The state emergency-supplies agency is tendering for its deep-lane stores, and I want us to bid with a pallet shuttle: a flat battery robot that lives in the rack, runs in all four directions and carries one pallet at a time. Count on 100 a year. The lowest compliant bid wins, so every line here gets checked at acceptance, and their own fitters must be able to repair it with ordinary tools. Works cost should stay under €14,000.

The rack exists. Pallets are 1,200 mm across the lane, 1,000 deep, up to 1,500 kg, with undersides 200 mm above the lane rails. Pass under them with 15 mm to spare and carry them 15 mm clear. Lane walls are 965 apart, lane rails 890 between centres. Cross rails are 1,018 between centres and 15 mm lower; each lane rail has a 120 mm gap where a cross rail and its guide strip go through. The lanes' guide strips stand 15 mm high outside the track, 950 between faces; the cross rails' stand 13 mm high inside it, 838 over their outer faces. The cross aisle has no pallet supports. At its end a charger presses two sprung pins, 40 mm apart and 121 mm above the cross rail, against the shuttle's side: 48 V battery, 14 A. We need 6 hours' work per charge, and full again within 4.

Speed is 1.4 m/s empty and 1.2 loaded, with 4 s at most to change direction or raise a pallet. Keep it under 1,250 mm along the lane and 250 kg, which is what their hoist takes. Halls are dry, 0 to 40 °C, with food and medicine below, so no oil drips. EN 528 applies. If one dies under a full pallet, they must get it out from either end of the lane. We have our own welding, sheet-metal, machining and assembly shops, and the usual suppliers for castings, mouldings, forgings, extrusions, gears, heat treatment, coating, boards and drives.

---

**What the rack asks**

1. *Load.* I aim for an own mass of 195 kg, but the pieces add up to about 223 kg, so I size with that: (1,500 + 223) × 9.81 = 16.9 kN. The worst lift job is not raising the pallet in the lane. It is pushing the whole loaded shuttle up on to its cross wheels.

2. *Height.* On the lane wheels the deck stands at 178 mm, and at 223 mm when raised. That leaves 22 mm under a resting pallet and 23 mm under a carried one.

**One lift for three heights**

3. Pallets are picked up only in the lanes, where the cross wheels are idle. So the frame that draws up the cross wheels can keep rising and take the deck with it. The first 35 mm change the wheels and the next 45 mm raise the pallet. Separate lifts would add a motor, a gearbox (15 kg together) and a drive; the price aim rules them out. Four 20 mm hydraulic cylinders at 150 bar would give 18.8 kN, but they need synchronising and can drip on the goods.

4. One motor turns a lengthwise shaft with a pinion at each end wall. Each pinion drives a row of three gears, whose outer two move two racks the same way. The pinions have 12 teeth of module 2.5, a pitch radius of 15 mm. Even with the lift frame's own weight counted in, though it stands on the rails, the gearbox sees 16.9 kN × 0.015 / 0.9 = 282 N m against 300 rated. Eighteen teeth would ask 423 N m. The teeth are shifted 0.4 against undercut. Through 140:1 the motor gives about 2.2 of its 4.8 N m.

**Rolling over the gaps**

5. Each set has eight wheels, four to a rail. The lane wheels of a pair stand 189 mm apart, so only one hangs in a 120 mm gap. With the other three on equal springs, the wheel beside the gap carries 490 kg at 195 kg own mass, or 500 kg at 223. I buy 125 × 50 polyurethane wheels rated 500 kg.

6. The cross wheels meet no gap and carry 215 kg each. A 50 mm wide wheel would hit the end skin, so these are 100 × 40, with a TPU tyre moulded on a C45 hub.

7. Each axle runs in a 6305 bearing beside the wheel and a 6005 inboard, 58 mm apart. With the lane wheel 34.5 mm outside the 6305, the gap case puts 4.9 × 92.8 / 58.3 = 7.8 kN on it, against 11.6 static.

8. A motor in every driven wheel would mean eight motors. Instead one motor per direction turns a 25 mm shaft that runs through the shuttle, and chains drive both wheels of one pair at each end, so one pulls while the other passes a gap. One motor for both directions would need a chain that changes length as the lift moves; the cross motor therefore rides on the lift frame.

9. Through 10:1 each travel shaft gets 4.8 × 10 × 0.94 = 45 N m, which is 720 N at the lane wheels. Rolling resistance of 2 %, which I assume, takes 340 N. At 120 N m peak a motor chain pulls 3.9 kN.

**Wheels that hang outside their racks**

10. The cross wheels stand 110 mm beyond the racks. Each end's 8.45 kN bends the two ties with 463 N m apiece. Over the end wall a tie is 50 × 15, so 74 MPa nominal, and an estimated 210 in the inside corner of its heel; it is S355. That stress swings with every wheel change, so its fatigue life must be worked out before release, and the corner eased if it falls short. Steel pillars beside each tie join the two wheel plates into a stiff box.

11. Bronze shoes on dowelled bars guide the lift frame. Their 0.5 mm of total play lets the wheel plates tilt under load.

**A frame that stays under 250 kg**

12. The side plates, partitions and wheel plates are 15 mm aluminium 6061-T6, about 23 kg in all. In steel they would add over 40 kg and break the mass limit. The end walls carry the gear row and are notched for the ties, deck beams and cross shaft, so they are S355.

13. The deck is two 50 × 50 × 3 steel tubes under aluminium bars and treads, with one bent cover. Raised under an even load, each tube bends with about 700 N m in the middle, and sees about 100 MPa at its screw holes, whose fatigue life is still to be calculated. Four posts guide it.

**Power, stopping and rescue**

14. One 42 Ah battery would be too long for the hatch and weigh 20 kg. Two 21 Ah packs of 10 kg each pass it singly. Two copper pads behind a side window meet the charger's pins.

15. Three equal 1,500 W servo motors, each with brake and encoder, have their own drives on the floor plate, which cools them. Gearboxes, bearings, chains, sprockets and all electrics but the interface board and the charging pads are catalogue parts, for the agency's fitters.

16. Both stop buttons have two channels and cables of their own to a safety relay. The end looms run outside the side plates, ducts keep sensor leads off the wheels, and the cross motor's two cables hang in slack loops.

17. Behind the left buffer of each end lies a socket. 24 V there opens each brake singly, while resistors across the lift motor slow the sinking pallet. The shuttle is then towed by a ring nut on a buffer's stud.

**Making 100 a year**

- Frame plates: laser-cut, bearing seats bored in one set-up, so the chain centres hold. No castings or patterns to pay for.
- End walls, partitions and ties: machined to thickness or length, because the lift's fits stack on them.
- Skins and cover: cut flat and bent, edges broken first.
- Shafts, axles and pillars: from bar; bearing journals ground.
- Gears and racks: cut and induction hardened; pinions case hardened.
- Tyres: the one moulded piece, 800 a year.

**Putting it together**

1. Lane shaft and motor plate, then partitions.
2. Rear wall with lift gearbox, lift shaft, front wall.
3. Floor plate, wired on the bench, from below.
4. Lane axles, chains, side plates, wheels.
5. Ties with the cross drive from above; wheel plates from the ends, racks in mesh.
6. Cross axles, chains, outer plates and wheels; then lane guide rollers, fittings and skins.
7. Deck into its bushes, packs through the hatch.

For service, the skins come off by screws, and every chain has a tension roller in a slot. Two M6 threads beside each bearing of the travel shafts take a puller.

**Check against the brief**

- Payload 1,500 kg: missed, since the end walls could crack within a full life of lifts; once strengthened, they must prove their fatigue life. Also to be tested: the lift's gearbox gives 18 kN against 16.9, only 6 % in hand, and the lane wheels at a gap are at their rating, with no margin. A pallet off centre overloads them, so wheels of a higher rating must go in.
- Pallet clearance 15 mm: met, 22 and 23 mm; the deck tubes sag about 1.2 mm and the lift shaft's twist costs 0.4.
- Lane walls 965: met, 958 wide. Rail centres: met, 890 and 1,018. Step of 15 between the rails: met, the idle wheels hang 12 and 23 mm clear. Guide strips: met, rollers reach 7 and 8 mm down beside them with 1 mm of play a side, which leaves 2.5 mm to the lane walls. Rail gap of 120: met, cross wheels and rollers need 109. Charger: pads 121 mm up and 40 apart, as asked, but 6.4 mm behind the skin's face; the agency must tell us whether its pins reach them.
- Length 1,250: met, 1,124 over the buffers.
- Mass 250 kg: met at about 223; to be weighed.
- Speed 1.4 and 1.2 m/s: met, 1.57 both ways at the assumed resistance.
- 4 s: met, 1.5 s for the pallet at 30 mm/s, and 2.7 s for a loaded change of direction, which takes the full 80 mm, plus ramps.
- Charge in 4 h: met, 42 Ah / 14 A = 3 h. Six hours' work allows 336 W on average, but loaded travel takes 340 N × 1.2 m/s = 408 W before losses: not shown until we get the agency's duty cycle and add up its energy; then to be tested.
- 0 to 40 °C: to be tested.
- EN 528: missed, since no independent speed check guards the ends of travel; the rest is to be assessed.
- No drips: there is no hydraulic oil, but chains and gears carry adhesive grease; to be tested. The gearboxes' lubricant isn't specified yet; it must be grease.
- Rescue from either end: missed. Each end has its socket and stud, but nobody can reach them deep in a lane, under pallets 200 mm above the rails. A rescue carrier that plugs in and couples by itself must be designed, along with a socket and a coupling for it at each end of the shuttle that no buffer covers; then all must be tested.
- Ordinary tools: met. Some inner rings are pressed on, so we supply spare axles and plates with their bearings fitted. Those on the travel shafts are bonded over 25 × π × 12 = 942 mm², which holds 11 kN at the 12 N/mm² I assume for a medium compound. A puller on two M6 screws of class 8.8 in the plate's threads can pull 23 kN; for the motor plates it needs 700 mm rods of that class. A bearing that stays on its shaft comes off with a jaw puller.
- €14,000: not costed; parts and hours must be priced before we bid. The single lift, equal motors and laser-cut plates serve it.

Other weak spots: the end wall's neck under the cross shaft sees an estimated stress swing of 240 MPa. A crack there could bring down a loaded shuttle, so the neck must become deeper or thicker; how much has to be worked out for a full life of lifts, and the new lane wheels must be rated for the mass it adds, too. The buffers suit creep speed only; at full speed the laser sensors must stop the shuttle. In case one fails, a speed check independent of the PLC must trip the safety relay when the shuttle nears an end too fast; braking tests must set its distance, and the rack will need marks for it, which the agency must allow. Its sensors and their places are still to be chosen. A flat wall reaches the stop button after 8 mm of buffer travel, and never meets the side buffers, which end 2 mm inside the skin. The rack's stops must press on the buffers alone; whether they do is a question for the agency.

The model that follows still lacks the stronger end walls and lane wheels, the rescue carrier and the speed check. We can't release it until all are done.

design.py (build123d, millimetres) builds the pieces and their assembly, and ends with product, the parts list, where each made piece names the folder of its shop programs. Its other words: bodies: what moves as one, the first standing still; joins: how the copies of a body hold; joints: a tree, each at 0 in the pose drawn; stops: copies that meet at the end of a range; couples: gears, screws, belts and cables; followers: pushed along until they touch; rolls: how it runs on the floor; cables: drawn only; order: each copy with the way it comes from, and how far; show: about six seconds of the product at work; along: threaded on before the wire is fixed; carries: the load of its use; yearly: how many are made in a year; spec: the ratings, loads, sizes and flows of such a product; drives: what moves each axis; tools: tool points with their payload. Part 1 of 4:

FILE: design.py
"""Four-way pallet shuttle, 1,500 kg. x runs along the cross aisle, y along the lane; it stands on its cross wheels, deck down."""
import math

from build123d import *


# ---------------------------------------------------------------- body and skins
WIDTH, LENGTH, HEIGHT = 958, 1078, 178
SIDE_X, END_Y = WIDTH / 2, LENGTH / 2
CORNER_R = 50
SKIN_T, SKIN_BEND = 2, 2
EDGE_BREAK = 0.3  # of the cut edges that a hand meets
SKIN_LOW, SKIRT_LOW, SKIN_TOP = 42, 48, 186  # the lower edge steps up at the corners, over the lane rails
STEP_FROM, STEP_TO = 425, 439
SEAM_Y, SEAM = 470, 1  # between end skin and side skin
LEDGE_X = 427  # inner edge of the side ledges
TOP_T, TOP_ROUND = 3, 2
TOP_CUT_X, TOP_CUT_Y = (98, 334), 522  # cut-outs over the wheel pairs
TOP_TONGUE_Y, TOP_CORNER_Y = 492, 461
TOP_SCREW_Y = (481, 511)
BUFFER_X, BUFFER_Z, BUFFER_D, BUFFER_L, BUFFER_HOLE = 400, 116, 46, 36, 54  # the lanes' end stops meet only the buffers
BUFFER_SEAT = 6.5  # of a side buffer's screw head, which stays clear when the rubber is squeezed to half its length
STUD_L, STUD_FLANGE, STUD_NECK = 16, 9, 2  # ISO 13918 PT, M8: an end buffer unscrews from it by hand, and a DIN 582 ring nut goes on as a tow eye
RESCUE_X, RESCUE_NOSE = 384, 10  # a socket for opening the brakes lies under the left buffer of each end
SIDE_BUFFER_Y, SIDE_BUFFER_L = 410, 60  # within the body's width, to pass the lanes' walls; the aisle's end stops have rams that meet them
CONTROL_X, CONTROL_Z, STOP_HOLE, BUTTON_HOLE = 356, 133, 36, 19.2
STOP_HEAD, STOP_RISE, STOP_TRAVEL = 30, 28, 4  # latched, its fluted head still stands 11 out of the skin
STOP_D, STOP_FLAT, STOP_DEEP = 16, 7, 28  # the flat keeps it from turning in its hole
BUTTONS_X, BUTTONS_Z = (-15, 30), 114
LAMP_Z, LAMP_W, LAMP_H, LAMP_SCREWS = 69.5, 14, 34, 26
LASER_X, LASER_Z, LASER_WINDOW = -62, 125, (30, 34)
LASER_SCREWS = [(LASER_X + dx, z) for dx in (-15, 15) for z in (73.5, 89.5)]
EYE_X, EYE_Z, EYE_WINDOW = 69, 118, (16, 25)
EYE_SCREWS = [(87, 104), (87, 125)]
LASER_SIZE, LASER_SCREW_Y = (32, 38, 36), (16, 32)
SHELF_Z, SHELF_W = LASER_Z - LASER_SIZE[2] / 2, 46
SIDE_LASER_Y, SIDE_LASER_Z, SIDE_BRACKET_W, SIDE_BRACKET_SCREWS = -225, 122, 32, 18  # one looks each way along the cross aisle, between two lane wheels
SIDE_SHELF_Z = SIDE_LASER_Z - LASER_SIZE[2] / 2
EYE_SIZE, EYE_HOLES, EYE_HOLE_BACK = (12, 32, 22), 25.4, 18
LEDGE_EYE_X, LEDGE_EYE_Y, LEDGE_EYE_Z, LEDGE_WINDOW = 453, 95, 171, (14, 26)
BRACKET_T = 4  # of the sensors' brackets: one diameter of thread
STANDOFFS = [(-420, 66), (-280, 160), (-198, 64), (0, 160), (198, 64), (280, 160), (420, 66)]  # y, z of the side skin's screws
DIMPLE_D, DIMPLE_H = 13, 5  # they lie in dimples, within the body's width
DUCT_X, DUCT_Z, DUCT_DEEP, DUCT_WALL = (105, 335), (160, 182.5), 6, 0.7  # keeps the cables on the end skin off the wheels

# ---------------------------------------------------------------- deck
DECK_TOP, PALLET_LIFT, OVERRUN = 205, 45, 1  # the deck stops short of its mechanical end by OVERRUN
BAR_X, BAR_W, BAR_L, BAR_T = 317, 120, 914, 10
TREAD_T, LUG_L, LUG_W, LUG_H, LUG_PITCH, LUG_ROWS = 3, 25, 4.2, 1.5, 21, 21
COVER_T, COVER_BEND, COVER_SLOPE = 2, 2, 24
TREAD_Z = DECK_TOP - LUG_H - TREAD_T
BAR_Z = TREAD_Z - COVER_T - BAR_T
COVER_Z, STRIP_Z = 193.5, 191.5  # undersides of the middle field and of the outer strips
STRIP_HOLE, STRIP_HOLE_Y, STRIP_SLOPE = 12, 330, 20  # long-shank M8 lifting eyes go through these holes into the side plates
LIP_X, LIP_Y, LIP_SLIT, LIP_NOTCH_X, LIP_NOTCH_Y = 331, 524, 2, 99, 507
HATCH_AT, HATCH_W, HATCH_L, HATCH_GAP, HATCH_LEDGE, HATCH_LAP = (83, 54), 234, 264, 0.8, (1, 8), 16
HANDLE_Y, HANDLE_W, HANDLE_L, HANDLE_SCREWS = 92, 76, 30, 44
TREAD_SCREWS = [(x, k * LUG_PITCH) for x in (-50, 50) for k in (-19, -7, 7, 19)]
BEAM, BEAM_WALL, BEAM_L, BEAM_SCREW_Y, BEAM_ACCESS = 50, 3, 856, 120, 12
BEAM_Z = BAR_Z - BEAM
POST_BUSH, POST_PLAY, POST_L = 20, 0.6, 80  # the play takes up the scatter of the four posts' spacing
POST_D = POST_BUSH - POST_PLAY
BLOCK_W, BLOCK_L, BLOCK_H, BLOCK_SCREW_X = 50, 44, 33, 17
BLOCK_Z = BEAM_Z - POST_L + PALLET_LIFT + OVERRUN
SUPPORT_W, SUPPORT_Y, SUPPORT_Z, SUPPORT_SCREW_Y, SUPPORT_SCREWS = 33, (431, 515), 183.5, 444, 17
SUPPORT_X = 300  # outside the upper steel pillars, which rise beside the lip supports

# ---------------------------------------------------------------- wheels and chains
WHEEL_D, WHEEL_W, HUB_D = 100, 40, 84  # the cross wheels
LANE_WHEEL_D, LANE_WHEEL_W, LANE_RIM_D = 125, 50, 105  # rated 500 kg: beside a gap in its rail, one lane wheel carries 490
LANE_RIM_BORE, LANE_BOSS_D, LANE_WEB = 90, 44, 12
RIM_BORE, DISH, WEB, RIM_BACK_BORE, BOSS_D = 72, 10, 6, 76, 40
DISH_PROFILE = [(RIM_BORE / 2 + dr, WHEEL_W - dz) for dr, dz in ((1, 0), (0, 1), (0, 4), (-4, 4), (-10, DISH))]
NOSE_D = 36  # of a wheel's hub: it encloses the keyway, and stays within the land of the bearing's inner ring
TYRE_RIB = (HUB_D - 2, 30, 34)  # diameter, from and to of the groove that keeps the tyre from walking off
FLUTES, FLUTE_D, FLUTE_DEEP, FLUTE_L = 16, 10, 1.2, 22  # in the hub's rim; they back up the bond against turning
FLUTE_R = (HUB_D + FLUTE_D) / 2 - FLUTE_DEEP
AXLE_D, COLLAR_D, LEAD_IN, RUNNING, END_FLOAT = 25, 32, 0.5, 0.04, 0.2
JOURNAL_D = AXLE_D + 0.01  # k5: the axles' inner rings turn under the load and are pressed on
SHAFT_D = AXLE_D - 0.02  # the travel shafts slide through their inner rings, which are bonded on with medium retaining compound
BEARING_D, BEARING_W, BEARING_LAND, SHOULDER_D = 47, 12, 16, 41  # ISO 15 size 6005, sealed, clearance C3
BEARING_SEAT = BEARING_D - 0.035  # for the long shafts' bearings: a press fit that lasts in warm aluminium
PULLER_R = 31  # from a long shaft's axis to the two M6 threads in each of its plates, which take a puller
WHEEL_BEARING_D, WHEEL_BEARING_W, WHEEL_BEARING_LAND = 62, 17, 18.3  # ISO 15 size 6305, sealed, next to each wheel; the axles' outer rings slide into H7 seats
SNAP_D, SNAP_FROM, SNAP_TO, SNAP_RECESS, SNAP_DEEP = 67.7, 3.28, 4.98, 70, 5  # its ISO 464 snap ring, diameter series 3
DOWEL_D, DOWEL_SEAT, WASHER_D, WASHER_T, LOCK_WASHER = 6, 5.97, 32, 5, (10.7, 16.6, 2.5)
PLATE_T, BAY = 15, 44  # bearing plates, and the chain bay between two of them
WHEEL_FROM = BAY / 2 + PLATE_T + 3  # along an axle, from the middle of its bay
SHAFT_END = BAY / 2 + BEARING_W
AXLE_FROM, AXLE_TO = END_FLOAT - SHAFT_END, WHEEL_FROM + WHEEL_W - DISH - 1
COLLAR_FROM = END_FLOAT - BAY / 2
KEY_W, KEY_H, KEY_SUNK, KEY_L, LONG_KEY_L, KEY_ROOM = 8, 7, 4, 25, 50, 3.3  # DIN 6885 A
WHEEL_KEY_Z = AXLE_TO - 3 - KEY_L / 2
CHAIN_PITCH, LINKS, TEETH, ROLLER_D, LINK_H = 12.7, 30, 15, 8.51, 11.8  # ISO 606 08B-1
TOOTH_W, SPROCKET_L, SPROCKET_HUB, SPROCKET_OD = 7.2, 28, 45, 66.2
CHAIN_RUN, CHAIN_SLACK = (LINKS - TEETH) / 2, 0.15  # pitches in a straight run; the centres are short by the slack
CENTRES = CHAIN_RUN * CHAIN_PITCH - CHAIN_SLACK
CHAIN_R = CHAIN_PITCH / 2 / math.sin(math.pi / TEETH)
CHAIN_ROW = (SPROCKET_L - TOOTH_W) / 2
SLEEVE_L = (BAY - SPROCKET_L) / 2
PILLAR_D, SPIGOT_D, SPIGOT_L = 32, 18, 4
STEEL_PILLAR_D, STEEL_SPIGOT_D = 20, 12
TENSION_D, TENSION_L, TENSION_STUD = 30, 36, 28  # a roller on the back of one run of each chain
TENSION_SHOULDER = (28, 4)  # across and thick: it bridges the slot, and keeps the stud upright on the aluminium when that run pulls
TENSION_SLOT, TENSION_HANDS = 11, (-1, 1)  # the rollers of a wheel pair lie above their chains
LONG_SLOT, SHORT_SLOT = (41.5, 18), (33.6, 12.5)  # place along the run, and travel: they take up 2 % of wear, and 1 % between the lane wheels
PLAIN_WASHER = (10.5, 20, 2)  # ISO 7089


def reach(start, angle, distance=CENTRES):
    """The axle that a chain reaches from start."""
    return start[0] + distance * math.cos(math.radians(angle)), start[1] + distance * math.sin(math.radians(angle))


def tension_at(start, angle, hand, slot=LONG_SLOT, taken_up=0):
    """The axis of that chain's tension roller, to its left (1) or right (-1)."""
    return reach(reach(start, angle, slot[0]), angle + 90 * hand, CHAIN_R + (LINK_H + TENSION_D) / 2 - taken_up)


CROSS_BAY_Y, PAIR_X, CROSS_CHAINS, CROSS_MOTOR_CHAIN = 449, 220, (-138, -42), -6
CROSS_Z = WHEEL_D / 2
CROSS_SHAFT = (-PAIR_X, CROSS_Z - reach((0, 0), CROSS_CHAINS[0])[1])
CROSS_WHEELS = [side * reach(CROSS_SHAFT, a)[0] for side in (1, -1) for a in CROSS_CHAINS]
CROSS_MOTOR, CROSS_MOTOR_Y = reach(CROSS_SHAFT, CROSS_MOTOR_CHAIN), -105
LANE_BAY_X, PAIR_Y, LANE_CHAINS, LANE_MOTOR_CHAIN = 380, 225, (174, 6), 144
LANE_Z = DECK_TOP - HEIGHT + LANE_WHEEL_D / 2
LANE_SHAFT = (-PAIR_Y, LANE_Z - reach((0, 0), LANE_CHAINS[0])[1])
LANE_WHEELS = [side * reach(LANE_SHAFT, a)[0] for side in (1, -1) for a in LANE_CHAINS]
LANE_MOTOR, LANE_MOTOR_X = reach(LANE_SHAFT, LANE_MOTOR_CHAIN), 220
LANE_MOTOR_HAND, CROSS_MOTOR_HAND = 1, -1  # the motor chains' rollers lie below them
PLATE_LOW = 12  # the outer wheel plates' lower edge
INNER_PLATE_LOW = 20  # the inner ones pass over the cross aisle's guide strips
CROSS_KEY_ANGLE, LANE_KEY_ANGLE = 0, 90  # of the motor chain's sprocket on its shaft, from the other two keys
CROSS_PILLARS = [(-PAIR_X, 36), (-112, 120), (0, 46), (112, 120), (PAIR_X, 36)]
# Two beside each tie, above a chain and within its loop: they lead the wheels' overhang into the tie, so that plates and racks don't twist
STEEL_PILLARS = [(side * x, z) for side in (-1, 1) for x, z in ((262.5, 141), (251, 75))]
LANE_PILLARS = [(-318, 146), (-68, 77), (68, 77), (318, 146)]
SKIN_BACKING = (-7.5, 70)  # on the outer wheel plate: a nylon standoff that a knocked end skin meets after 1 mm
# The track. The lane rails lie 15 above the cross rails: standing on its cross wheels, the shuttle holds its lane wheels 12 clear of them,
# and on its lane wheels it holds the cross wheels 23 clear. At a crossing each lane rail has a gap of 120 for the cross wheels and their rollers;
# the rail's ends are ramped down 2 over 40, so that a wheel that has hung in the gap rolls up on to them.
# Beyond the aisle each lane rail has a guide strip 15 high outside the wheels; each cross rail has one 13 high under the inner wheel plate, which the lane wheels pass over.
GUIDE_D, GUIDE_H, GUIDE_STUD, GUIDE_SHOULDER, ROLLER_BLOCK_H = 44, 18, 18, (20, 2), 20
# A guide roller's block: height of its underside, width, from and to along its plate, its stud's place from the plate and along it, and its screws.
LANE_BLOCK = dict(z=55, width=50, span=(470, 510), stud=(35, 490), screws=(479, 501))  # the rollers stay 8 above the lane rail
CROSS_BLOCK = dict(z=25, width=34, span=(335, 385), stud=(15, 374), screws=(343, 361))

# ---------------------------------------------------------------- motors and gearboxes, all
FRAME_SIZE, MOTOR_PILOT, MOTOR_BOLTS, MOTOR_SHAFT, MOTOR_FLANGE = 100, 95, 81.3, 19, 10
STATOR_L, BRAKE_L, ENCODER_L = 105, 35, 25
POWER_SOCKET, FEEDBACK_SOCKET = ((61, -9, -80), (22, 22, 40)), ((57, 13, -STATOR_L - BRAKE_L / 2), (14, 14, 30))  # place and size
GEARBOX_L, GEARBOX_PILOT, GEARBOX_BOLTS, OUTPUT_L, OUTPUT_TEETH_Z = 75, 68, 58, 46, 42
LIFT_BOX, LIFT_BOX_FOOT, LIFT_BOX_INPUT, LIFT_BOX_BOLTS = 120, 70, 140, 92
LIFT_BOX_HEAD = (19, 5.5)  # counterbores for its screws, under the gears; their holes let it centre itself on the pinion
SPACER_D, SPACER_L = 24, 15  # four of them hold it off the wall, clear of the gear axles' bolts
TRAVEL_INPUT_L, LIFT_INPUT_L = 55, LIFT_BOX_INPUT - 25.3
TRAVEL_RATIO, LIFT_RATIO = 10, 140

# ---------------------------------------------------------------- lift, all
WHEEL_CHANGE = 35
STROKE = WHEEL_CHANGE + PALLET_LIFT
LIFT_END = STROKE + OVERRUN
# With a pallet the racks carry 16.1 kN. The small pinions keep that to 270 N m at the gearbox, losses included; their teeth are shifted outward against undercut.
MODULE, GEAR_TEETH, PINION_TEETH, PINION_SHIFT, PRESSURE, BACKLASH = 2.5, 41, 12, 0.4, 20, 0.15
GEAR_R, PINION_CENTRES = MODULE * GEAR_TEETH / 2, 67.2
GEAR_Z, GEAR_W, GEAR_BORE, GEAR_HOLE, GEAR_HOLE_R, GEAR_FROM = 126, 22, 28, 16, 29, 2.2
RACK_X = 2 * GEAR_R + PINION_CENTRES
PINION_X = GEAR_R + PINION_CENTRES - RACK_X
GEARS_X = (GEAR_R - RACK_X, RACK_X - 3 * GEAR_R, RACK_X - GEAR_R)
RACK, RACK_FROM, RACK_TO, RACK_GAPS, RACK_HOLE_X = 25, -99, 28, range(-12, 4), 14
RACK_SCREWS_Z, RACK_DOWEL_Z = (36, 85, 135), 62
STUB_SPIGOT, STUB_SHOULDER, STUB_SHOULDER_T, STUB_L = 20, 40, 2, 26.5
GEAR_RECESS, GEAR_HUB_L, THRUST_T, THRUST_25 = 37, 20, 1, 35  # a DIN 988 ring lies under each circlip; on a gear both are sunk
STUB_GROOVE_Z = GEAR_FROM + GEAR_HUB_L + END_FLOAT + THRUST_T
LIFT_SHAFT_D, PINION_W, PINION_BUSH, PINION_BUSH_L, BUSH_FLANGE, BUSH_FLANGE_D = 25, 24, 28, 11.5, 1.5, 35
CLIP_GROOVE, CLIP_GROOVE_W = 23.9, 1.3  # DIN 471, 25 x 1.2
STUB_GROOVE = (CLIP_GROOVE, STUB_GROOVE_Z, STUB_GROOVE_Z + CLIP_GROOVE_W)
LIFT_KEY_ANGLE = 3 * 360 / PINION_TEETH  # the coupling's screws face up
COUPLING_D, COUPLING_L, COUPLING_SCREW_Z = 45, 108, 27.5
# Four slotted bronze shoes slide on dowelled bars. Their play keeps the racks out of the gears' roots, and lets the wheel plates tilt under load.
GUIDE_X, GUIDE_BAR, GUIDE_BAR_L, GUIDE_SCREWS, GUIDE_DOWELS, GUIDE_ROOM = 378, 15, 144, (-60, 0, 60), (-30, 30), 28
GUIDE_SLOT = (DOWEL_D + 1, DOWEL_D + RUNNING)  # a bar's second dowel slides in this slot, which takes up the scatter of the dowels' spacing
SHOE_D, SHOE_L, SHOE_SPIGOT, SHOE_PLAY, SHOE_END_PLAY = 32, 25, 20, 0.5, 0.4
SHOE_FLOOR = GUIDE_ROOM - GUIDE_BAR - SHOE_END_PLAY  # from the wheel plate to the floor of the slot
TIE_X, TIE_T, TIE_LOW, TIE_TOP, TIE_HEEL, TIE_BELLY = 280, 15, 102, 152, 78, 93
TIE_RELIEF_R, TIE_RELIEF = 40, 3  # over the lane shaft
TIE_CLAMP = (355, 126)  # a hole near each end holds it down while that is milled
TIE_SCREWS_Z, TIE_MOTOR_Z, TIE_SLOT, TIE_SLOTS_Y = (88, 112, 140), (113, 141), (84, 27), (50, 186, 290)
SWITCH_X, SWITCHES_Z, SWITCH_PROUD = -179, (62, 106, 156), 1.5  # a rack's ends pass them at 35, 79 and 2 mm of lift, 1.5 mm away

# ---------------------------------------------------------------- frame, all
# The lift's fits stack on the walls' thickness and on the lengths of partitions and ties: all three are machined to size, within 0.05.
FRAME_LOW, WALL_TOP, WALL_T, FLOOR_T = 38, 186, 15, 5
INNER_PLATE_Y = CROSS_BAY_Y - BAY / 2 - PLATE_T
WALL_OUT = INNER_PLATE_Y - GUIDE_ROOM
WALL_IN = WALL_OUT - WALL_T
NECK_CORNER, NECK_R, RELIEF_R = (20 - PAIR_X, 98), 19, 6  # the end wall under the cross shaft, and the round corners of its notches
POST_Y = WALL_IN - BLOCK_L / 2
GUIDE_Z = FRAME_LOW + GUIDE_BAR_L / 2
SHOE_Z = GUIDE_Z - LIFT_END / 2
PINION_CLIP_Z = -WALL_T - THRUST_T - END_FLOAT
PINION_GROOVE = (CLIP_GROOVE, PINION_CLIP_Z - CLIP_GROOVE_W, PINION_CLIP_Z)
PINION_L = WALL_T + SPACER_L + LIFT_BOX / 2
LIFT_SHAFT_L = 2 * (WALL_OUT - PINION_L - 1)
LANE_SHAFT_L, CROSS_SHAFT_L = 2 * (LANE_BAY_X + SHAFT_END), 2 * (CROSS_BAY_Y + SHAFT_END)
LANE_KEYS = (-LANE_BAY_X, LANE_MOTOR_X + OUTPUT_TEETH_Z - CHAIN_ROW, LANE_BAY_X)
CROSS_KEYS = (-CROSS_BAY_Y, -CROSS_MOTOR_Y + OUTPUT_TEETH_Z - CHAIN_ROW, CROSS_BAY_Y)
LIFT_KEY_IN = 2 + LONG_KEY_L / 2  # from a shaft's end to the middle of its key
LIFT_KEYS = (LIFT_KEY_IN - LIFT_SHAFT_L / 2, LIFT_SHAFT_L / 2 - LIFT_KEY_IN)
PARTITION_X, SIDE_PLATE_X = LANE_BAY_X - (BAY + PLATE_T) / 2, LANE_BAY_X + (BAY + PLATE_T) / 2  # their middles
SIDE_IN, SIDE_OUT = SIDE_PLATE_X - PLATE_T / 2, SIDE_PLATE_X + PLATE_T / 2
PARTITION_TOP, PARTITION_EAR, PARTITION_SCREWS_Z = 150, (300, 164), (50, 104, 127)  # the ears carry the outer pillars
TENON_Z, TENON_H, TENON_PLAY, WALL_END_SCREWS_Z = 85, 50, 0.3, (130, 170)
LANE_PLATE_SCREWS_Z, LANE_FOOT_SCREWS_Y = (55, 100, 143), (-325, -270, -205)  # the lane motor's plate stands in the corner of wall and floor
LANE_PLATE_LUG = 34  # round its bearing, which takes the motor chain's pull beside the sprocket
CORNER_X, CORNER_Y, CORNER_TOP, CORNER_T, CORNER_SCREWS_Z = (345, 424), 520, 159, 6, (82, 150)
FLOOR_SIDE_Y, FLOOR_END_X = (-280, -185, -60, 60, 185, 280), (-270, -60, 90, 270)
BEARER_W, BEARER_H, BEARER_L, BEARERS_Y, BEARER_SCREWS_X = 15, 30, 684, (-178.5, 203.5), (-321, -150, 85, 321)
WAY_D = 14
WAYS = {"relay": -278, "PLC": -250, "radio": -232, "reader": -214, "left": -196, "loom": -52, "24 V": 214, "right": 231}  # x of the cable ways in both bearers

# ---------------------------------------------------------------- electrics, all
# The battery is two packs in parallel, each of which passes the hatch. They meet under it; the front one slides on to a socket on the bearer.
BATTERY_AT, BATTERY_SIZE, BATTERY_GAP, BATTERY_SCREWS, BATTERY_NOTCH = (HATCH_AT[0], 2), (228, 172, 140), 1, 160, (20, 18)
BATTERY_NOSE, BATTERY_NOSE_Z, BATTERY_LINK, BATTERY_SLIDE = (80, 10, 20), 88, (40, 40, 30), 120
FLUSH_NUT_D, FLUSH_NUT_HEAD, FLUSH_NUT_KNURL = 9, 1.5, 0.08  # steel threads in the floor for the packs' screws
CONTROL_PLATE_X, CONTROL_PLATE_Y, CONTROL_PLATE_TOP, CONTROL_PLATE_T = 201, (-168, 193), 188, 5
CONTROL_FOOT, CONTROL_SCREWS = 37, [(228, -70), (228, 95)]
BOARD_AT, BOARD_SIZE, BOARD_HOLES, BOARD_T, BOARD_LIFT = (-278, -80), (110, 110), (100, 100), 1.6, 8
# The board's plugs: number of poles, the edge that each stands on, and its place along that edge.
BOARD_PLUGS = {"supply": (2, "right", -46), "right loom": (16, "right", -78), "relay": (12, "front", WAYS["relay"]), "PLC": (10, "front", WAYS["PLC"]),
               "reader": (4, "rear", -243), "radio": (4, "rear", -258), "cross drive": (8, "rear", -277), "rear loom": (4, "rear", -298), "rear stop": (6, "rear", -314),
               "front rescue": (4, "front", -300), "rear rescue": (4, "front", -314)}
PEG_D, PEG_IN, PEG_BACK = 3, 5.16, 4.6  # of the Micro-Fit 3.0 headers
DRIVES_AT, JUNCTION_AT = {"lane": (290, -90), "lift": (290, 115), "cross": (-290, 115)}, (295, 12)
# The charging pads lie behind a window in the right side skin; the charger's sprung pins meet them at the end of the aisle.
# Each pad stays 12 from the other and from the carrier's washers. Its tab is bent back under the carrier, and the cable's lug is bolted to it, metal on metal.
CHARGER_Z, CHARGER_WINDOW, CHARGER_STANDOFF, CHARGER_SCREWS, CARRIER = 121, (80, 44), 35, 110, (128, 40, 15)
PAD_W, PAD_TOP, PAD_T, PAD_BEND, PAD_PITCH, PAD_SCREWS = 28, 18, 4, 4, 40, 22
TAB_Y, TAB_L, TERMINAL_BACK = -CARRIER[1] / 2 - PAD_BEND - PAD_T, 40, 33  # the tab's underside; its end and its screw, from the pad's back
RING_HOLE, RING_W, RING_T, RING_END, RING_TUBE, RING_BORE, RING_CRIMP = 5.3, 8.5, 1.7, 15.75, 4.8, 3.1, 7  # ring terminal, 4 mm2, M5
WASHER_M4, WASHER_M5, SPRING_WASHER = (4.3, 9, 0.8), (5.3, 10, 1), (5.1, 9.2, 1.2)  # ISO 7089, DIN 127 B
READER_AT, READER_HOLE, ANTENNA_Z, BRAKE_UNIT_AT = (-170, 300), 30, 48, (300, 265)
# Each cased unit: length, width and height of its case, then the spacing of its screws along and across.
CASES = {"Servo drive": (132, 95, 34, 141, 70), "PLC": (110, 76, 55, 119, 60), "Safety relay": (76, 22.5, 55, 85, 0), "Radio": (76, 56, 28, 85, 0),
         "Code reader": (46, 46, 48, 55, 0), "Loom box": (68, 30, 18, 82, 0), "Fuse holder": (62, 30, 30, 71, 0), "Contactor": (50, 50, 50, 59, 36),
         "Distribution block": (50, 70, 32, 59, 0), "Converter": (66, 60, 28, 75, 44), "Antenna": (41, 18, 14, 50, 0),
         "Junction box": (68, 30, 22, 77, 0), "Rescue socket": (16, 14, 18, 27, 0), "Battery socket": (120, BEARER_W, 36, BATTERY_SCREWS, 0),
         "Power relay": (45, 36, 24, 54, 0), "Dynamic brake": (70, 50, 45, 79, 36)}
LUG_T, SOCKET_PITCH, SPARE_SOCKET, BOX_BACK, PLUG_D, PLUG_L, PLUG_IN = 3, 14, 6, 14, 10, 26, 6
ON_FLOOR = [*[("Servo drive", *at, 90) for at in DRIVES_AT.values()], ("PLC", -130, -303, 90), ("Safety relay", -252, -308, 90), ("Radio", -250, 290, 90),
            ("Code reader", *READER_AT, 0), ("Junction box", *JUNCTION_AT, 0), ("Dynamic brake", *BRAKE_UNIT_AT, 90)]
ON_PLATE = [("Fuse holder", -118, 160), ("Contactor", -28, 158), ("Distribution block", 55, 150), ("Converter", 143, 150), ("Power relay", 124, 92)]
END_BOX_AT, END_WAY = (-485, 123), (436, 462, 148, 170)  # y, z of an end box, which looks inward through the side plate, and the cable way beside it
LOOM_D, LOOM_HIGH, LOOM_LOW, CLIP_T, CLIP_ARM = 8, 174, 146, 1.2, 12  # the end looms run outside the side plates, over the lane wheels and down to their boxes
CLIPS = [(-185, LOOM_HIGH, -1), (-395, LOOM_LOW, 1)]  # y and z of their P-clips, whose screws lie below (-1) or above (1)
CLAMP_T, CLAMP_STANDOFF, CLAMP_SCREWS, CLAMP_X, CLAMP_Z = 6, 55, [(-150, 104), (-150, 152)], (-198, -141), (96, 164)
CLAMP_WASHER = (6.4, 18, 1.6)  # ISO 7093, on both sides of the acetal
CLAMP_Y = WALL_IN - CLAMP_STANDOFF - CLAMP_WASHER[2]
CLAMPED = [(-186, 153, 11), (-165, 131, 6)]  # x, z and diameter of the cross motor's two cables, at the height of mid-stroke

PITCH = {3: 0.5, 4: 0.7, 5: 0.8, 6: 1, 8: 1.25, 10: 1.5}
CLEAR = {3: 3.4, 4: 4.5, 5: 5.5, 6: 6.6, 8: 9, 10: 11}
ON_BASE = (Align.CENTER, Align.CENTER, Align.MIN)
HANGING = (Align.CENTER, Align.CENTER, Align.MAX)


# ================================================================ features
def grid(dx, dy, x=0, y=0):
    """The corners of a rectangle about x, y; two points if one side is 0."""
    return sorted({(x + a * dx / 2, y + b * dy / 2) for a in (-1, 1) for b in (-1, 1)})


def both(points):
    """Points and their mirror images across x = 0."""
    return sorted({(side * p[0], *p[1:]) for p in points for side in (-1, 1)})


def on(z, points, way=1):
    """Places on the face at height z, which looks up or down."""
    return [Location(Plane((*p, z), x_dir=(1, 0, 0), z_dir=(0, 0, way))) for p in points]


def facing(way, points):
    """Places on a face that looks along way."""
    return [Location(Plane(p, z_dir=way)) for p in points]


def drill(places, d, depth=20):
    with Locations(*places):
        Cylinder(d / 2, depth, align=HANGING, mode=Mode.SUBTRACT)


def seat(places, d, depth):
    """A bore with a lead-in at its mouth."""
    drill(places, d, depth)
    with Locations(*places):
        Cone(d / 2, d / 2 + LEAD_IN, LEAD_IN, align=HANGING, mode=Mode.SUBTRACT)


def countersink(places, m, depth=20):
    """For an ISO 10642 screw."""
    drill(places, CLEAR[m], depth)
    with Locations(*places):
        Cone(m / 2, 1.12 * m, 0.62 * m, align=HANGING, mode=Mode.SUBTRACT)


def tap(places, m, depth):
    """A blind thread, drilled three pitches deeper."""
    drill(places, m, depth)
    drill(places, m - PITCH[m], depth + 3 * PITCH[m])


def outline(points, radius=0):
    """The face of a polygon, with its corners rounded."""
    with BuildSketch(mode=Mode.PRIVATE) as shape:
        with BuildLine():
            Polyline(*points, close=True)
        make_face()
        if radius:
            fillet(shape.vertices(), radius)
    face = shape.sketch.face()
    return face if face.normal_at().Z > 0 else -face


def symmetric(half):
    return [*half, *[(-x, y) for x, y in reversed(half)]]


def strip(points, t, r):
    """The section of a bent sheet: points run along one face, the metal lies to their left, r is the inside radius."""
    p = [Vector(*q) for q in points]
    ways = [(b - a).normalized() for a, b in zip(p, p[1:])]
    left = [Vector(-w.Y, w.X) for w in ways]
    other = [q + (a + b) * (t / (1 + a.dot(b))) for q, a, b in zip(p, [left[0], *left], [*left, left[-1]])]
    with BuildSketch(mode=Mode.PRIVATE) as section:
        add(outline([*p, *reversed(other)]))
        for k in range(1, len(p) - 1):
            inside, outside = (other[k], p[k]) if ways[k - 1].cross(ways[k]).Z > 0 else (p[k], other[k])
            fillet(section.vertices().sort_by_distance(inside)[0], r)
            fillet(section.vertices().sort_by_distance(outside)[0], r + t)
    return section.sketch


def cut_edges(sheet):
    """The square edges of a sheet's outline and windows, on both its faces; those across its thickness and of its screw holes are left out."""
    faces = {}
    for face in sheet.faces():
        for edge in face.edges():
            faces.setdefault(edge, []).append(face)
    normals = {edge: [face.normal_at(edge @ 0.5) for face in pair] for edge, pair in faces.items() if len(pair) == 2}
    return ShapeList(edge for edge, (a, b) in normals.items() if abs(a.dot(b)) < 0.1 and edge.length > SKIN_T + 0.1 and not (edge.is_closed and edge.length < math.pi * CLEAR[8]))


def turned(profile):
    """Revolves a half section of (radius, z) about Z, in the open part."""
    revolve(Plane.XZ * outline(profile), Axis.Z)


def keyseat(d, z, length, angle=0):
    """A round-ended keyseat in a shaft, at angle from its +X side."""
    floor = Plane.YZ.rotated((0, 0, angle)).offset(d / 2 - KEY_SUNK)
    with BuildSketch(floor, mode=Mode.PRIVATE) as slot:
        with Locations((0, z)):
            SlotOverall(length, KEY_W, rotation=90)
    extrude(slot.sketch, KEY_SUNK + 1, dir=floor.z_dir, mode=Mode.SUBTRACT)


def keyway(d, width=KEY_W, room=KEY_ROOM):
    """A keyway through a bore, on its +X side."""
    Box(d / 2 + room, width, 400, align=(Align.MIN, Align.CENTER, Align.CENTER), mode=Mode.SUBTRACT)


def window(x0, x1, y0, y1, r=8):
    with Locations(((x0 + x1) / 2, (y0 + y1) / 2)):
        RectangleRounded(abs(x1 - x0), y1 - y0, r, mode=Mode.SUBTRACT)


def tension_slot(start, angle, hand, side=1, slot=LONG_SLOT):
    """In the open sketch; side -1 gives its mirror image."""
    ends = [Vector(side * x, z) for x, z in (tension_at(start, angle, hand, slot, taken_up) for taken_up in (-1, slot[1]))]
    way = ends[1] - ends[0]
    with Locations((ends[0] + ends[1]) / 2):
        SlotCenterToCenter(way.length, TENSION_SLOT, rotation=math.degrees(math.atan2(way.Y, way.X)), mode=Mode.SUBTRACT)


def case_screws(name):
    return grid(*CASES[name][3:])


def floor_units():
    return [(name, Location((x, y, FRAME_LOW), (0, 0, turn))) for name, x, y, turn in ON_FLOOR]


# ================================================================ skins
def body_plan(inset=0, mode=Mode.ADD):
    RectangleRounded(WIDTH - 2 * inset, LENGTH - 2 * inset, CORNER_R - inset, mode=mode)


def make_end_skin(brushed=True):
    """Its upper edge stays square, for the weld. The break along its two short steps is left out"""
    with BuildPart() as skin:
        with BuildSketch(Plane.XY.offset(SKIN_LOW)):
            body_plan()
            body_plan(SKIN_T, Mode.SUBTRACT)
            split(bisect_by=Plane.XZ.offset(SEAM_Y + SEAM / 2))
        extrude(amount=SKIN_TOP - TOP_T - SKIN_LOW)
        with BuildSketch(Plane.XZ):  # steps over the lane rails
            for side in (-1, 1):
                add(outline([(side * x, z) for x, z in ((STEP_FROM, SKIN_LOW), (STEP_TO, SKIRT_LOW), (WIDTH, SKIRT_LOW), (WIDTH, SKIN_LOW))]))
        extrude(amount=LENGTH, mode=Mode.SUBTRACT)
        with BuildSketch(Plane.XZ):
            for points, d in ((both([(BUFFER_X, BUFFER_Z)]), BUFFER_HOLE), ([(CONTROL_X, CONTROL_Z)], STOP_HOLE), (LASER_SCREWS + EYE_SCREWS, CLEAR[4]),
                              ([(-CONTROL_X, CONTROL_Z), *[(x, BUTTONS_Z) for x in BUTTONS_X]], BUTTON_HOLE)):
                with Locations(*points):
                    Circle(d / 2)
            for points, size in ((both([(CONTROL_X, LAMP_Z)]), (LAMP_W + 2, LAMP_H + 2)), ([(LASER_X, LASER_Z)], LASER_WINDOW), ([(EYE_X, EYE_Z)], EYE_WINDOW)):
                with Locations(*points):
                    RectangleRounded(*size, 1.5)
        extrude(amount=LENGTH, mode=Mode.SUBTRACT)
        if brushed:
            edges = cut_edges(skin).filter_by_position(Axis.Z, 0, SKIN_TOP - TOP_T - 1)
            chamfer(edges - edges.filter_by_position(Axis.Z, SKIN_LOW + 0.1, SKIRT_LOW - 0.1), EDGE_BREAK)
    return skin.part


def make_skin_top():
    (x0, x1), seam = TOP_CUT_X, SEAM_Y + SEAM / 2
    with BuildPart() as top:
        with BuildSketch():
            body_plan()
        extrude(amount=TOP_T)
        fillet(top.edges().group_by(Axis.Z)[-1], TOP_ROUND)
        with BuildSketch():
            add(outline(symmetric([(x0, -TOP_TONGUE_Y), (x0, -TOP_CUT_Y), (x1, -TOP_CUT_Y), (x1, -TOP_CORNER_Y), (LEDGE_X - SEAM, -TOP_CORNER_Y),
                                   (LEDGE_X - SEAM, -seam), (WIDTH, -seam), (WIDTH, LENGTH)]), 1.5))
        extrude(amount=TOP_T, mode=Mode.SUBTRACT)
        drill(on(TOP_T, both([(SIDE_PLATE_X, -y) for y in TOP_SCREW_Y])), CLEAR[4])
    return top.part


def make_side_skin(brushed=True):
    with BuildPart() as skin:
        with BuildSketch(Plane.XZ):
            add(strip([(SIDE_X, SKIRT_LOW), (SIDE_X, SKIN_TOP), (LEDGE_X, SKIN_TOP)], SKIN_T, SKIN_BEND))
        extrude(amount=SEAM_Y - SEAM / 2, both=True)
        with BuildSketch(Plane.XY.offset(SKIN_TOP)):
            with Locations(*grid(0, 2 * LEDGE_EYE_Y, LEDGE_EYE_X)):
                RectangleRounded(*LEDGE_WINDOW, 2)
        extrude(amount=-SKIN_T, mode=Mode.SUBTRACT)
        with BuildSketch(Plane.YZ.offset(SIDE_X)):  # for buffers, laser and charging pads
            with Locations(*both([(SIDE_BUFFER_Y, BUFFER_Z)])):
                Circle(BUFFER_HOLE / 2)
            for at, size in (((SIDE_LASER_Y, SIDE_LASER_Z), LASER_WINDOW), ((0, CHARGER_Z), CHARGER_WINDOW)):
                with Locations(at):
                    RectangleRounded(*size, 2)
        extrude(amount=-SKIN_T, mode=Mode.SUBTRACT)
        for x, mode in ((SIDE_X - SKIN_T, Mode.ADD), (SIDE_X, Mode.SUBTRACT)):  # dimples
            with Locations(*facing((-1, 0, 0), [(x, y, z) for y, z in STANDOFFS])):
                Cone(DIMPLE_D / 2 + DIMPLE_H, DIMPLE_D / 2, DIMPLE_H, align=ON_BASE, mode=mode)
        drill(facing((1, 0, 0), [(SIDE_X, y, z) for y, z in STANDOFFS]), CLEAR[6])
        if brushed:
            chamfer(cut_edges(skin), EDGE_BREAK)
    return skin.part


def corner_plate(stop):
    """Carries a buffer and a lamp behind the skin, and either the stop button, in a hole with a flat, or the rescue socket"""
    x0, x1 = CORNER_X
    with BuildPart() as plate:
        with BuildSketch():
            add(outline([(x0, SKIRT_LOW), (x1, SKIRT_LOW), (x1, CORNER_TOP), (x0, CORNER_TOP)], 2))
            with BuildSketch(mode=Mode.PRIVATE) as way:
                if stop:
                    Circle(STOP_D / 2 + 0.1)
                    split(bisect_by=Plane.YZ.offset(-STOP_FLAT - 0.1))
                else:  # a notch for the power button's tail
                    with Locations((-STOP_HEAD / 2, 0)):
                        SlotCenterToCenter(STOP_HEAD, BUTTON_HOLE + 3)
            with Locations((CONTROL_X, CONTROL_Z)):
                add(way.sketch, mode=Mode.SUBTRACT)
        extrude(amount=CORNER_T)
        if not stop:
            drill(on(CORNER_T, [(RESCUE_X, BUFFER_Z)]), RESCUE_NOSE + 0.5)
            drill(on(CORNER_T, grid(0, CASES["Rescue socket"][3], RESCUE_X, BUFFER_Z)), 4)
        drill(on(CORNER_T, [(SIDE_PLATE_X, z) for z in CORNER_SCREWS_Z]), CLEAR[6])
        drill(on(CORNER_T, [(CONTROL_X, LAMP_Z)]), 7)
        drill(on(CORNER_T, grid(0, LAMP_SCREWS, CONTROL_X, LAMP_Z)), CLEAR[3])
    return plate.part


def make_corner_plate():
    return corner_plate(True)


def make_left_corner_plate():
    return corner_plate(False)


def make_laser_bracket():
    """Its foot lies on the skin at y = 0"""
    with BuildPart() as bracket:
        with BuildSketch(Plane.YZ.offset(LASER_X)):
            add(strip([(LASER_SIZE[1] + 2, SHELF_Z), (0, SHELF_Z), (0, 65)], BRACKET_T, BRACKET_T))
        extrude(amount=SHELF_W / 2, both=True)
        drill(facing((0, -1, 0), [(x, 0, z) for x, z in LASER_SCREWS]), 4, BRACKET_T)
        drill(on(SHELF_Z, [(LASER_X, y) for y in LASER_SCREW_Y]), CLEAR[4], BRACKET_T)
    return bracket.part


def make_side_bracket():
    """Holds a laser behind the side skin; its foot lies on the side plate at x = 0"""
    skin, under = SIDE_X - SKIN_T - SIDE_OUT, SIDE_SHELF_Z - BRACKET_T
    with BuildPart() as bracket:
        with BuildSketch(Plane.XZ):
            add(strip([(0, SIDE_LASER_Z + 8), (0, under), (skin - 2, under)], BRACKET_T, BRACKET_T))
        extrude(amount=SIDE_BRACKET_W / 2, both=True)
        drill(facing((-1, 0, 0), [(0, y, SIDE_LASER_Z) for _, y in grid(0, SIDE_BRACKET_SCREWS)]), CLEAR[4], BRACKET_T)
        drill(on(SIDE_SHELF_Z, [(skin - x, 0) for x in LASER_SCREW_Y]), CLEAR[4], BRACKET_T)
    return bracket.part


def make_eye_bracket():
    """Its foot lies on the skin at y = 0"""
    x = EYE_X + EYE_SIZE[0] / 2
    with BuildPart() as bracket:
        with BuildSketch(Plane.XY.offset(96)):
            add(strip([(x, 27), (x, 0), (x + 22, 0)], BRACKET_T, BRACKET_T))
        extrude(amount=42)
        drill(facing((0, -1, 0), [(sx, 0, z) for sx, z in EYE_SCREWS]), 4, BRACKET_T)
        drill(facing((-1, 0, 0), [(x, y, z) for y, z in grid(0, EYE_HOLES, EYE_HOLE_BACK + 1, EYE_Z)]), 3, BRACKET_T)
    return bracket.part


# ================================================================ deck
def make_deck_cover(brushed=True):
    inner, outer, ridge = BAR_X - BAR_W / 2 - 1, BAR_X + BAR_W / 2 + 1, BAR_Z + BAR_T
    half = [(inner - COVER_SLOPE, COVER_Z), (inner, ridge), (outer, ridge), (outer + STRIP_SLOPE, STRIP_Z), (LEDGE_X, STRIP_Z)]
    root, end = inner - COVER_SLOPE - 3, BAR_L / 2
    with BuildPart() as cover:
        with BuildSketch(Plane.XZ):
            add(strip([*[(-x, z) for x, z in reversed(half)], *half], COVER_T, COVER_BEND))
        extrude(amount=end, both=True)
        with BuildSketch(Plane.XY.offset(COVER_Z)):  # the lips over the wheel pairs
            for side in (-1, 1):
                add(outline([(x, side * y) for x, y in symmetric([(root, end), (root, end + LIP_SLIT), (LIP_X, end + LIP_SLIT), (LIP_X, LIP_Y),
                                                                  (LIP_NOTCH_X, LIP_Y), (LIP_NOTCH_X, LIP_NOTCH_Y)])]))
        extrude(amount=COVER_T)
        with BuildSketch(Plane.XY.offset(DECK_TOP)):
            with Locations(HATCH_AT):
                RectangleRounded(HATCH_W + 2 * HATCH_GAP, HATCH_L + 2 * HATCH_GAP, 3 + HATCH_GAP)
        extrude(amount=-20, mode=Mode.SUBTRACT)
        drill(on(DECK_TOP, grid(2 * SIDE_PLATE_X, 2 * STRIP_HOLE_Y)), STRIP_HOLE)
        drill(on(DECK_TOP, both([(BAR_X + x, y) for x, y in TREAD_SCREWS])), CLEAR[4])
        if brushed:
            chamfer(cut_edges(cover), EDGE_BREAK)
    return cover.part


def make_hatch():
    with BuildPart() as hatch:
        with BuildSketch():
            RectangleRounded(HATCH_W, HATCH_L, 3)
        extrude(amount=COVER_T)
        drill(on(COVER_T, grid(HANDLE_SCREWS, 2 * HANDLE_Y)), CLEAR[3])
    return hatch.part


def make_hatch_frame():
    """The hatch lies on its front and rear ledges"""
    with BuildPart() as frame:
        with BuildSketch():
            RectangleRounded(HATCH_W + 2 * HATCH_LAP, HATCH_L + 2 * HATCH_LAP, 6)
            RectangleRounded(HATCH_W - 2 * HATCH_LEDGE[0], HATCH_L - 2 * HATCH_LEDGE[1], 3, mode=Mode.SUBTRACT)
        extrude(amount=COVER_T)
    return frame.part


def tread_lugs():
    """x, y and slant of each lug: rows of three and of two lean opposite ways."""
    return [(j * LUG_PITCH, k * LUG_PITCH, -45 if k % 2 else 45) for k in range(-LUG_ROWS, LUG_ROWS + 1) for j in ((-1, 1) if k % 2 else (-2, 0, 2))]


def make_tread():
    # Chequer plate; its lugs are embossed and a little wider than rolled ones
    with BuildPart() as lug:
        with BuildSketch():
            SlotOverall(LUG_L + 2 * LUG_H, LUG_W + 2 * LUG_H)
        extrude(amount=LUG_H, taper=45)
    with BuildPart() as tread:
        Box(BAR_W, BAR_L, TREAD_T, align=ON_BASE)
        for z, mode in ((TREAD_T, Mode.ADD), (0, Mode.SUBTRACT)):
            with Locations(*[Location((x, y, z), (0, 0, slant)) for x, y, slant in tread_lugs()]):
                add(lug.part, mode=mode)
        countersink(on(TREAD_T, TREAD_SCREWS), 4)
    return tread.part


def make_lift_bar():
    """The right one; the lip supports hang under its ends."""
    with BuildPart() as bar:
        Box(BAR_W, BAR_L, BAR_T, align=ON_BASE)
        countersink(on(BAR_T, grid(0, 2 * POST_Y)), 8)
        drill(on(BAR_T, grid(0, 2 * BEAM_SCREW_Y)), 6)
        drill(on(BAR_T, TREAD_SCREWS), 4)
        drill(on(BAR_T, grid(SUPPORT_SCREWS, 2 * SUPPORT_SCREW_Y, SUPPORT_X - BAR_X)), 5)
    return bar.part


def make_deck_beam():
    with BuildPart() as beam:
        with BuildSketch(Plane.XZ):
            RectangleRounded(BEAM, BEAM, 2 * BEAM_WALL)
            RectangleRounded(BEAM - 2 * BEAM_WALL, BEAM - 2 * BEAM_WALL, BEAM_WALL, mode=Mode.SUBTRACT)
        extrude(amount=BEAM_L / 2, both=True)
        drill(on(BEAM / 2, grid(0, 2 * POST_Y)), POST_D + 0.1, BEAM)
        drill(on(BEAM / 2, grid(0, 2 * BEAM_SCREW_Y)), CLEAR[6], BEAM_WALL)
        drill(on(-BEAM / 2, grid(0, 2 * BEAM_SCREW_Y), -1), BEAM_ACCESS, BEAM_WALL)
    return beam.part


def stepped(*steps):
    """The half section of a solid shaft from (diameter, from, to) steps, with a lead-in at both ends."""
    points = [(d / 2, z) for d, z0, z1 in steps for z in (z0, z1)]
    (r0, z0), (r1, z1) = points[0], points[-1]
    return [(0, z0), (r0 - LEAD_IN, z0), (r0, z0 + LEAD_IN), *points[1:-1], (r1, z1 - LEAD_IN), (r1 - LEAD_IN, z1), (0, z1)]


def make_deck_post():
    """It passes through the beam, whose underside is z = 0, and is screwed to the lift bar."""
    with BuildPart() as post:
        turned(stepped((POST_D, -POST_L, BEAM)))
        tap(on(BEAM, [(0, 0)]), 8, 18)
        tap(on(-POST_L, [(0, 0)], -1), 10, 21)
    return post.part


def make_post_block():
    with BuildPart() as block:
        Box(BLOCK_W, BLOCK_L, BLOCK_H, align=ON_BASE)
        seat(on(BLOCK_H, [(0, 0)]), POST_BUSH + 3, BLOCK_H)
        tap(facing((0, -1, 0), both([(BLOCK_SCREW_X, -BLOCK_L / 2, BLOCK_H / 2)])), 8, 13)
    return block.part

def make_lip_support():
    y0, y1 = SUPPORT_Y
    with BuildPart() as support:
        with BuildSketch(Plane.YZ):
            add(outline([(y0, 0), (y1, 0), (y1, COVER_Z - SUPPORT_Z), (BAR_L / 2 + LIP_SLIT, COVER_Z - SUPPORT_Z), (BAR_L / 2 + LIP_SLIT, BAR_Z - SUPPORT_Z), (y0, BAR_Z - SUPPORT_Z)]))
        extrude(amount=SUPPORT_W / 2, both=True)
        drill(on(BAR_Z - SUPPORT_Z, grid(SUPPORT_SCREWS, 0, 0, SUPPORT_SCREW_Y)), CLEAR[5])
    return support.part


# ================================================================ frame, all
def bearing_seats(points, d, turn=0):
    """Seats for 6005 bearings in a plate's bay side; each shoulder touches the outer ring only. A long shaft's seat lies between two puller threads, on a line at turn."""
    drill(on(PLATE_T, points), SHOULDER_D)
    seat(on(PLATE_T, points), d, BEARING_W)
    if d == BEARING_SEAT:
        drill(on(PLATE_T, [reach(p, turn + way, PULLER_R) for p in points for way in (0, 180)]), 6)


def wheel_bearing_seats(points):
    """Plain bores for 6305 bearings; the snap ring bears on the floor of a recess in the bay side."""
    drill(on(PLATE_T, points), SNAP_RECESS, SNAP_DEEP)
    seat(on(PLATE_T - SNAP_DEEP, points), WHEEL_BEARING_D, PLATE_T)


def tension_slots(shaft, chains, slot):
    for side in (-1, 1):
        for angle, hand in zip(chains, TENSION_HANDS):
            tension_slot(shaft, angle, hand, side, slot)


def pillar_seats(points, spigot=SPIGOT_D, m=10):
    seat(on(PLATE_T, points), spigot, SPIGOT_L + 0.5)
    countersink(on(0, points, -1), m)


LANE_SEATS = [(y, LANE_Z) for y in LANE_WHEELS]
CROSS_SEATS = [(x, CROSS_Z) for x in CROSS_WHEELS]


def make_end_wall():
    """Both walls lie the same way round. The deck beams and the ties rest in their notches; the cross shaft rises in the left one."""
    beam, tie, (neck, neck_z) = BAR_X - BEAM / 2 - 2, TIE_X - TIE_T / 2 - 10, NECK_CORNER
    end = [(SIDE_IN, FRAME_LOW), (SIDE_IN, TENON_Z - TENON_H / 2), (SIDE_OUT - 1, TENON_Z - TENON_H / 2), (SIDE_OUT - 1, TENON_Z + TENON_H / 2), (SIDE_IN, TENON_Z + TENON_H / 2),
           (SIDE_IN, WALL_TOP), (beam + BEAM + 5, WALL_TOP), (beam + BEAM + 5, BEAM_Z), (beam, BEAM_Z), (beam, TIE_LOW), (tie, TIE_LOW)]
    middle = [(tie, 150), (tie - 36, WALL_TOP), (-150, WALL_TOP), (neck, 165), NECK_CORNER, (-PAIR_X - 20, neck_z)]
    box_screws = on(0, grid(LIFT_BOX_BOLTS, LIFT_BOX_BOLTS, PINION_X, GEAR_Z), -1)
    with BuildPart() as wall:
        with BuildSketch() as plan:
            add(outline([*end, *middle, *[(-x, z) for x, z in reversed(end)]]))
            for corner, r in ((NECK_CORNER, NECK_R), ((tie, TIE_LOW), 10), *[(p, RELIEF_R / 2) for p in both([(beam + BEAM + 5, BEAM_Z)])]):
                fillet(plan.vertices().sort_by_distance(corner)[0], r)
            with Locations(*both([(beam - RELIEF_R / 3, TIE_LOW + 2 * RELIEF_R / 3)])):
                Circle(RELIEF_R, mode=Mode.SUBTRACT)
            window(15, 190, 60, 94, 16)
        extrude(amount=WALL_T)
        drill(on(WALL_T, [(x, GEAR_Z) for x in GEARS_X]), STUB_SPIGOT)
        drill(on(WALL_T, [(PINION_X, GEAR_Z)]), PINION_BUSH)
        drill(box_screws, CLEAR[10])
        drill(box_screws, *LIFT_BOX_HEAD)
        drill(on(WALL_T, both([*[(PARTITION_X, z) for z in PARTITION_SCREWS_Z], *grid(2 * BLOCK_SCREW_X, 0, BAR_X, BLOCK_Z + BLOCK_H / 2)])), CLEAR[8])
        drill(on(WALL_T, [(LANE_MOTOR_X + PLATE_T / 2, z) for z in LANE_PLATE_SCREWS_Z]), CLEAR[8])
        drill(on(WALL_T, both([(GUIDE_X, GUIDE_Z + z) for z in GUIDE_SCREWS])), CLEAR[5])
        drill(on(WALL_T, both([(GUIDE_X, GUIDE_Z + z) for z in GUIDE_DOWELS])), DOWEL_SEAT)
        drill(on(WALL_T, [(SWITCH_X, z) for z in SWITCHES_Z]), 8)
        drill(on(WALL_T, CLAMP_SCREWS), 6)
        tap(facing((0, -1, 0), [(x, FRAME_LOW, WALL_T / 2) for x in FLOOR_END_X]), 5, 10)
        for side in (-1, 1):
            tap(facing((side, 0, 0), [(side * SIDE_IN, z, WALL_T / 2) for z in WALL_END_SCREWS_Z]), 5, 12)
    return wall.part


def make_guide_bar():
    """It runs along Y; z = 0 lies on the end wall. One dowel places it and the other, in the slot, holds it upright; it fits either way round."""
    hole, slot = GUIDE_DOWELS
    with BuildPart() as bar:
        Box(GUIDE_BAR, GUIDE_BAR_L, GUIDE_BAR, align=ON_BASE)
        drill(on(GUIDE_BAR, [(0, y) for y in GUIDE_SCREWS]), 5)
        drill(on(GUIDE_BAR, [(0, hole)]), DOWEL_D)
        with BuildSketch():
            with Locations((0, slot)):
                SlotOverall(*GUIDE_SLOT, rotation=90)
        extrude(amount=GUIDE_BAR, mode=Mode.SUBTRACT)
    return bar.part


def make_partition():
    ear, top = PARTITION_EAR
    with BuildPart() as plate:
        with BuildSketch():
            add(outline(symmetric([(WALL_IN, FRAME_LOW), (WALL_IN, top), (ear, top), (ear - top + PARTITION_TOP, PARTITION_TOP)])))
            window(-48, 48, 54, 136)
            for side in (-1, 1):
                window(side * 60, side * 100, 102, 136)
                window(side * 162, side * 288, 115, 136)
        extrude(amount=PLATE_T)
        bearing_seats(LANE_SEATS, BEARING_D)
        bearing_seats(both([LANE_SHAFT]), BEARING_SEAT)
        pillar_seats(LANE_PILLARS)
        for side in (-1, 1):
            tap(facing((side, 0, 0), [(side * WALL_IN, z, PLATE_T / 2) for z in PARTITION_SCREWS_Z]), 8, 18)
        tap(facing((0, -1, 0), [(y, FRAME_LOW, PLATE_T / 2) for y in FLOOR_SIDE_Y]), 5, 10)
    return plate.part


def make_side_plate():
    """X runs against the product's y on the right side."""
    top, (box_y, box_z), (box_l, box_w, _, box_screws, _) = SKIN_TOP - TOP_T, END_BOX_AT, CASES["Loom box"]
    with BuildPart() as plate:
        with BuildSketch():
            add(outline(symmetric([(SEAM_Y - 20, FRAME_LOW), (SEAM_Y, LANE_BLOCK["z"]), (CORNER_Y, LANE_BLOCK["z"]), (CORNER_Y, top)])))
            window(-44, 44, 62, 150)
            tension_slots(LANE_SHAFT, LANE_CHAINS, SHORT_SLOT)
            for side in (-1, 1):
                window(side * 66, side * 170, 135, 155)
                window(side * 208, side * 242, 146, 170)
                window(side * END_WAY[0], side * END_WAY[1], *END_WAY[2:], 4)
                with Locations((side * box_y, box_z)):
                    RectangleRounded(box_w + 2, box_l + 2, 4, mode=Mode.SUBTRACT)
                with Locations((side * (WALL_IN + WALL_T / 2), TENON_Z + TENON_PLAY)):  # the end wall's tenon bears on its lower edge
                    Rectangle(WALL_T + 2 * TENON_PLAY, TENON_H + 2 * TENON_PLAY, mode=Mode.SUBTRACT)
        extrude(amount=PLATE_T)
        wheel_bearing_seats(LANE_SEATS)
        bearing_seats(both([LANE_SHAFT]), BEARING_SEAT)
        pillar_seats(LANE_PILLARS)
        drill(on(PLATE_T, both([(WALL_IN + WALL_T / 2, z) for z in WALL_END_SCREWS_Z])), CLEAR[5])
        drill(on(PLATE_T, both([(y, LANE_BLOCK["z"] + ROLLER_BLOCK_H / 2) for y in LANE_BLOCK["screws"]])), CLEAR[6])
        drill(on(PLATE_T, [*STANDOFFS, *both([(SIDE_BUFFER_Y, BUFFER_Z), (CHARGER_SCREWS / 2, CHARGER_Z)])]), 6)
        drill(on(PLATE_T, grid(CASES["Antenna"][3], 0, 0, ANTENNA_Z) + grid(0, box_screws, -box_y, box_z) + grid(SIDE_BRACKET_SCREWS, 0, -SIDE_LASER_Y, SIDE_LASER_Z)), 4)
        drill(on(PLATE_T, [(-y, z + way * CLIP_ARM) for y, z, way in CLIPS]), 4)
        drill(on(PLATE_T, both(grid(EYE_HOLES, 0, LEDGE_EYE_Y, LEDGE_EYE_Z + EYE_SIZE[2] / 2 - EYE_HOLE_BACK))), 3)
        tap(facing((0, 1, 0), both([(y, top, PLATE_T / 2) for y in TOP_SCREW_Y])), 4, 9)
        tap(facing((0, 1, 0), both([(STRIP_HOLE_Y, top, PLATE_T / 2)])), 8, 20)  # for lifting eyes
        for side in (-1, 1):
            tap(facing((side, 0, 0), [(side * CORNER_Y, z, PLATE_T / 2) for z in CORNER_SCREWS_Z]), 6, 12)
    return plate.part


def spigoted_pillar(d, spigot, m):
    end = BAY / 2 + SPIGOT_L
    with BuildPart() as pillar:
        turned(stepped((spigot - RUNNING, -end, -BAY / 2), (d, -BAY / 2, BAY / 2), (spigot - RUNNING, BAY / 2, end)))
        for way in (-1, 1):
            tap(on(way * end, [(0, 0)], way), m, 17)
    return pillar.part


def make_pillar():
    return spigoted_pillar(PILLAR_D, SPIGOT_D, 10)


def make_steel_pillar():
    return spigoted_pillar(STEEL_PILLAR_D, STEEL_SPIGOT_D, 8)


FLOOR_SCREWS = [*both([(PARTITION_X, y) for y in FLOOR_SIDE_Y]), *[(x, side * (WALL_IN + WALL_T / 2)) for x in FLOOR_END_X for side in (-1, 1)],
                *[(LANE_MOTOR_X + PLATE_T / 2, y) for y in LANE_FOOT_SCREWS_Y]]
BATTERY_NUTS = grid(BATTERY_SCREWS, BATTERY_GAP + BATTERY_NOTCH[1], *BATTERY_AT)
BEARER_SCREWS = [(x, y) for x in BEARER_SCREWS_X for y in BEARERS_Y]
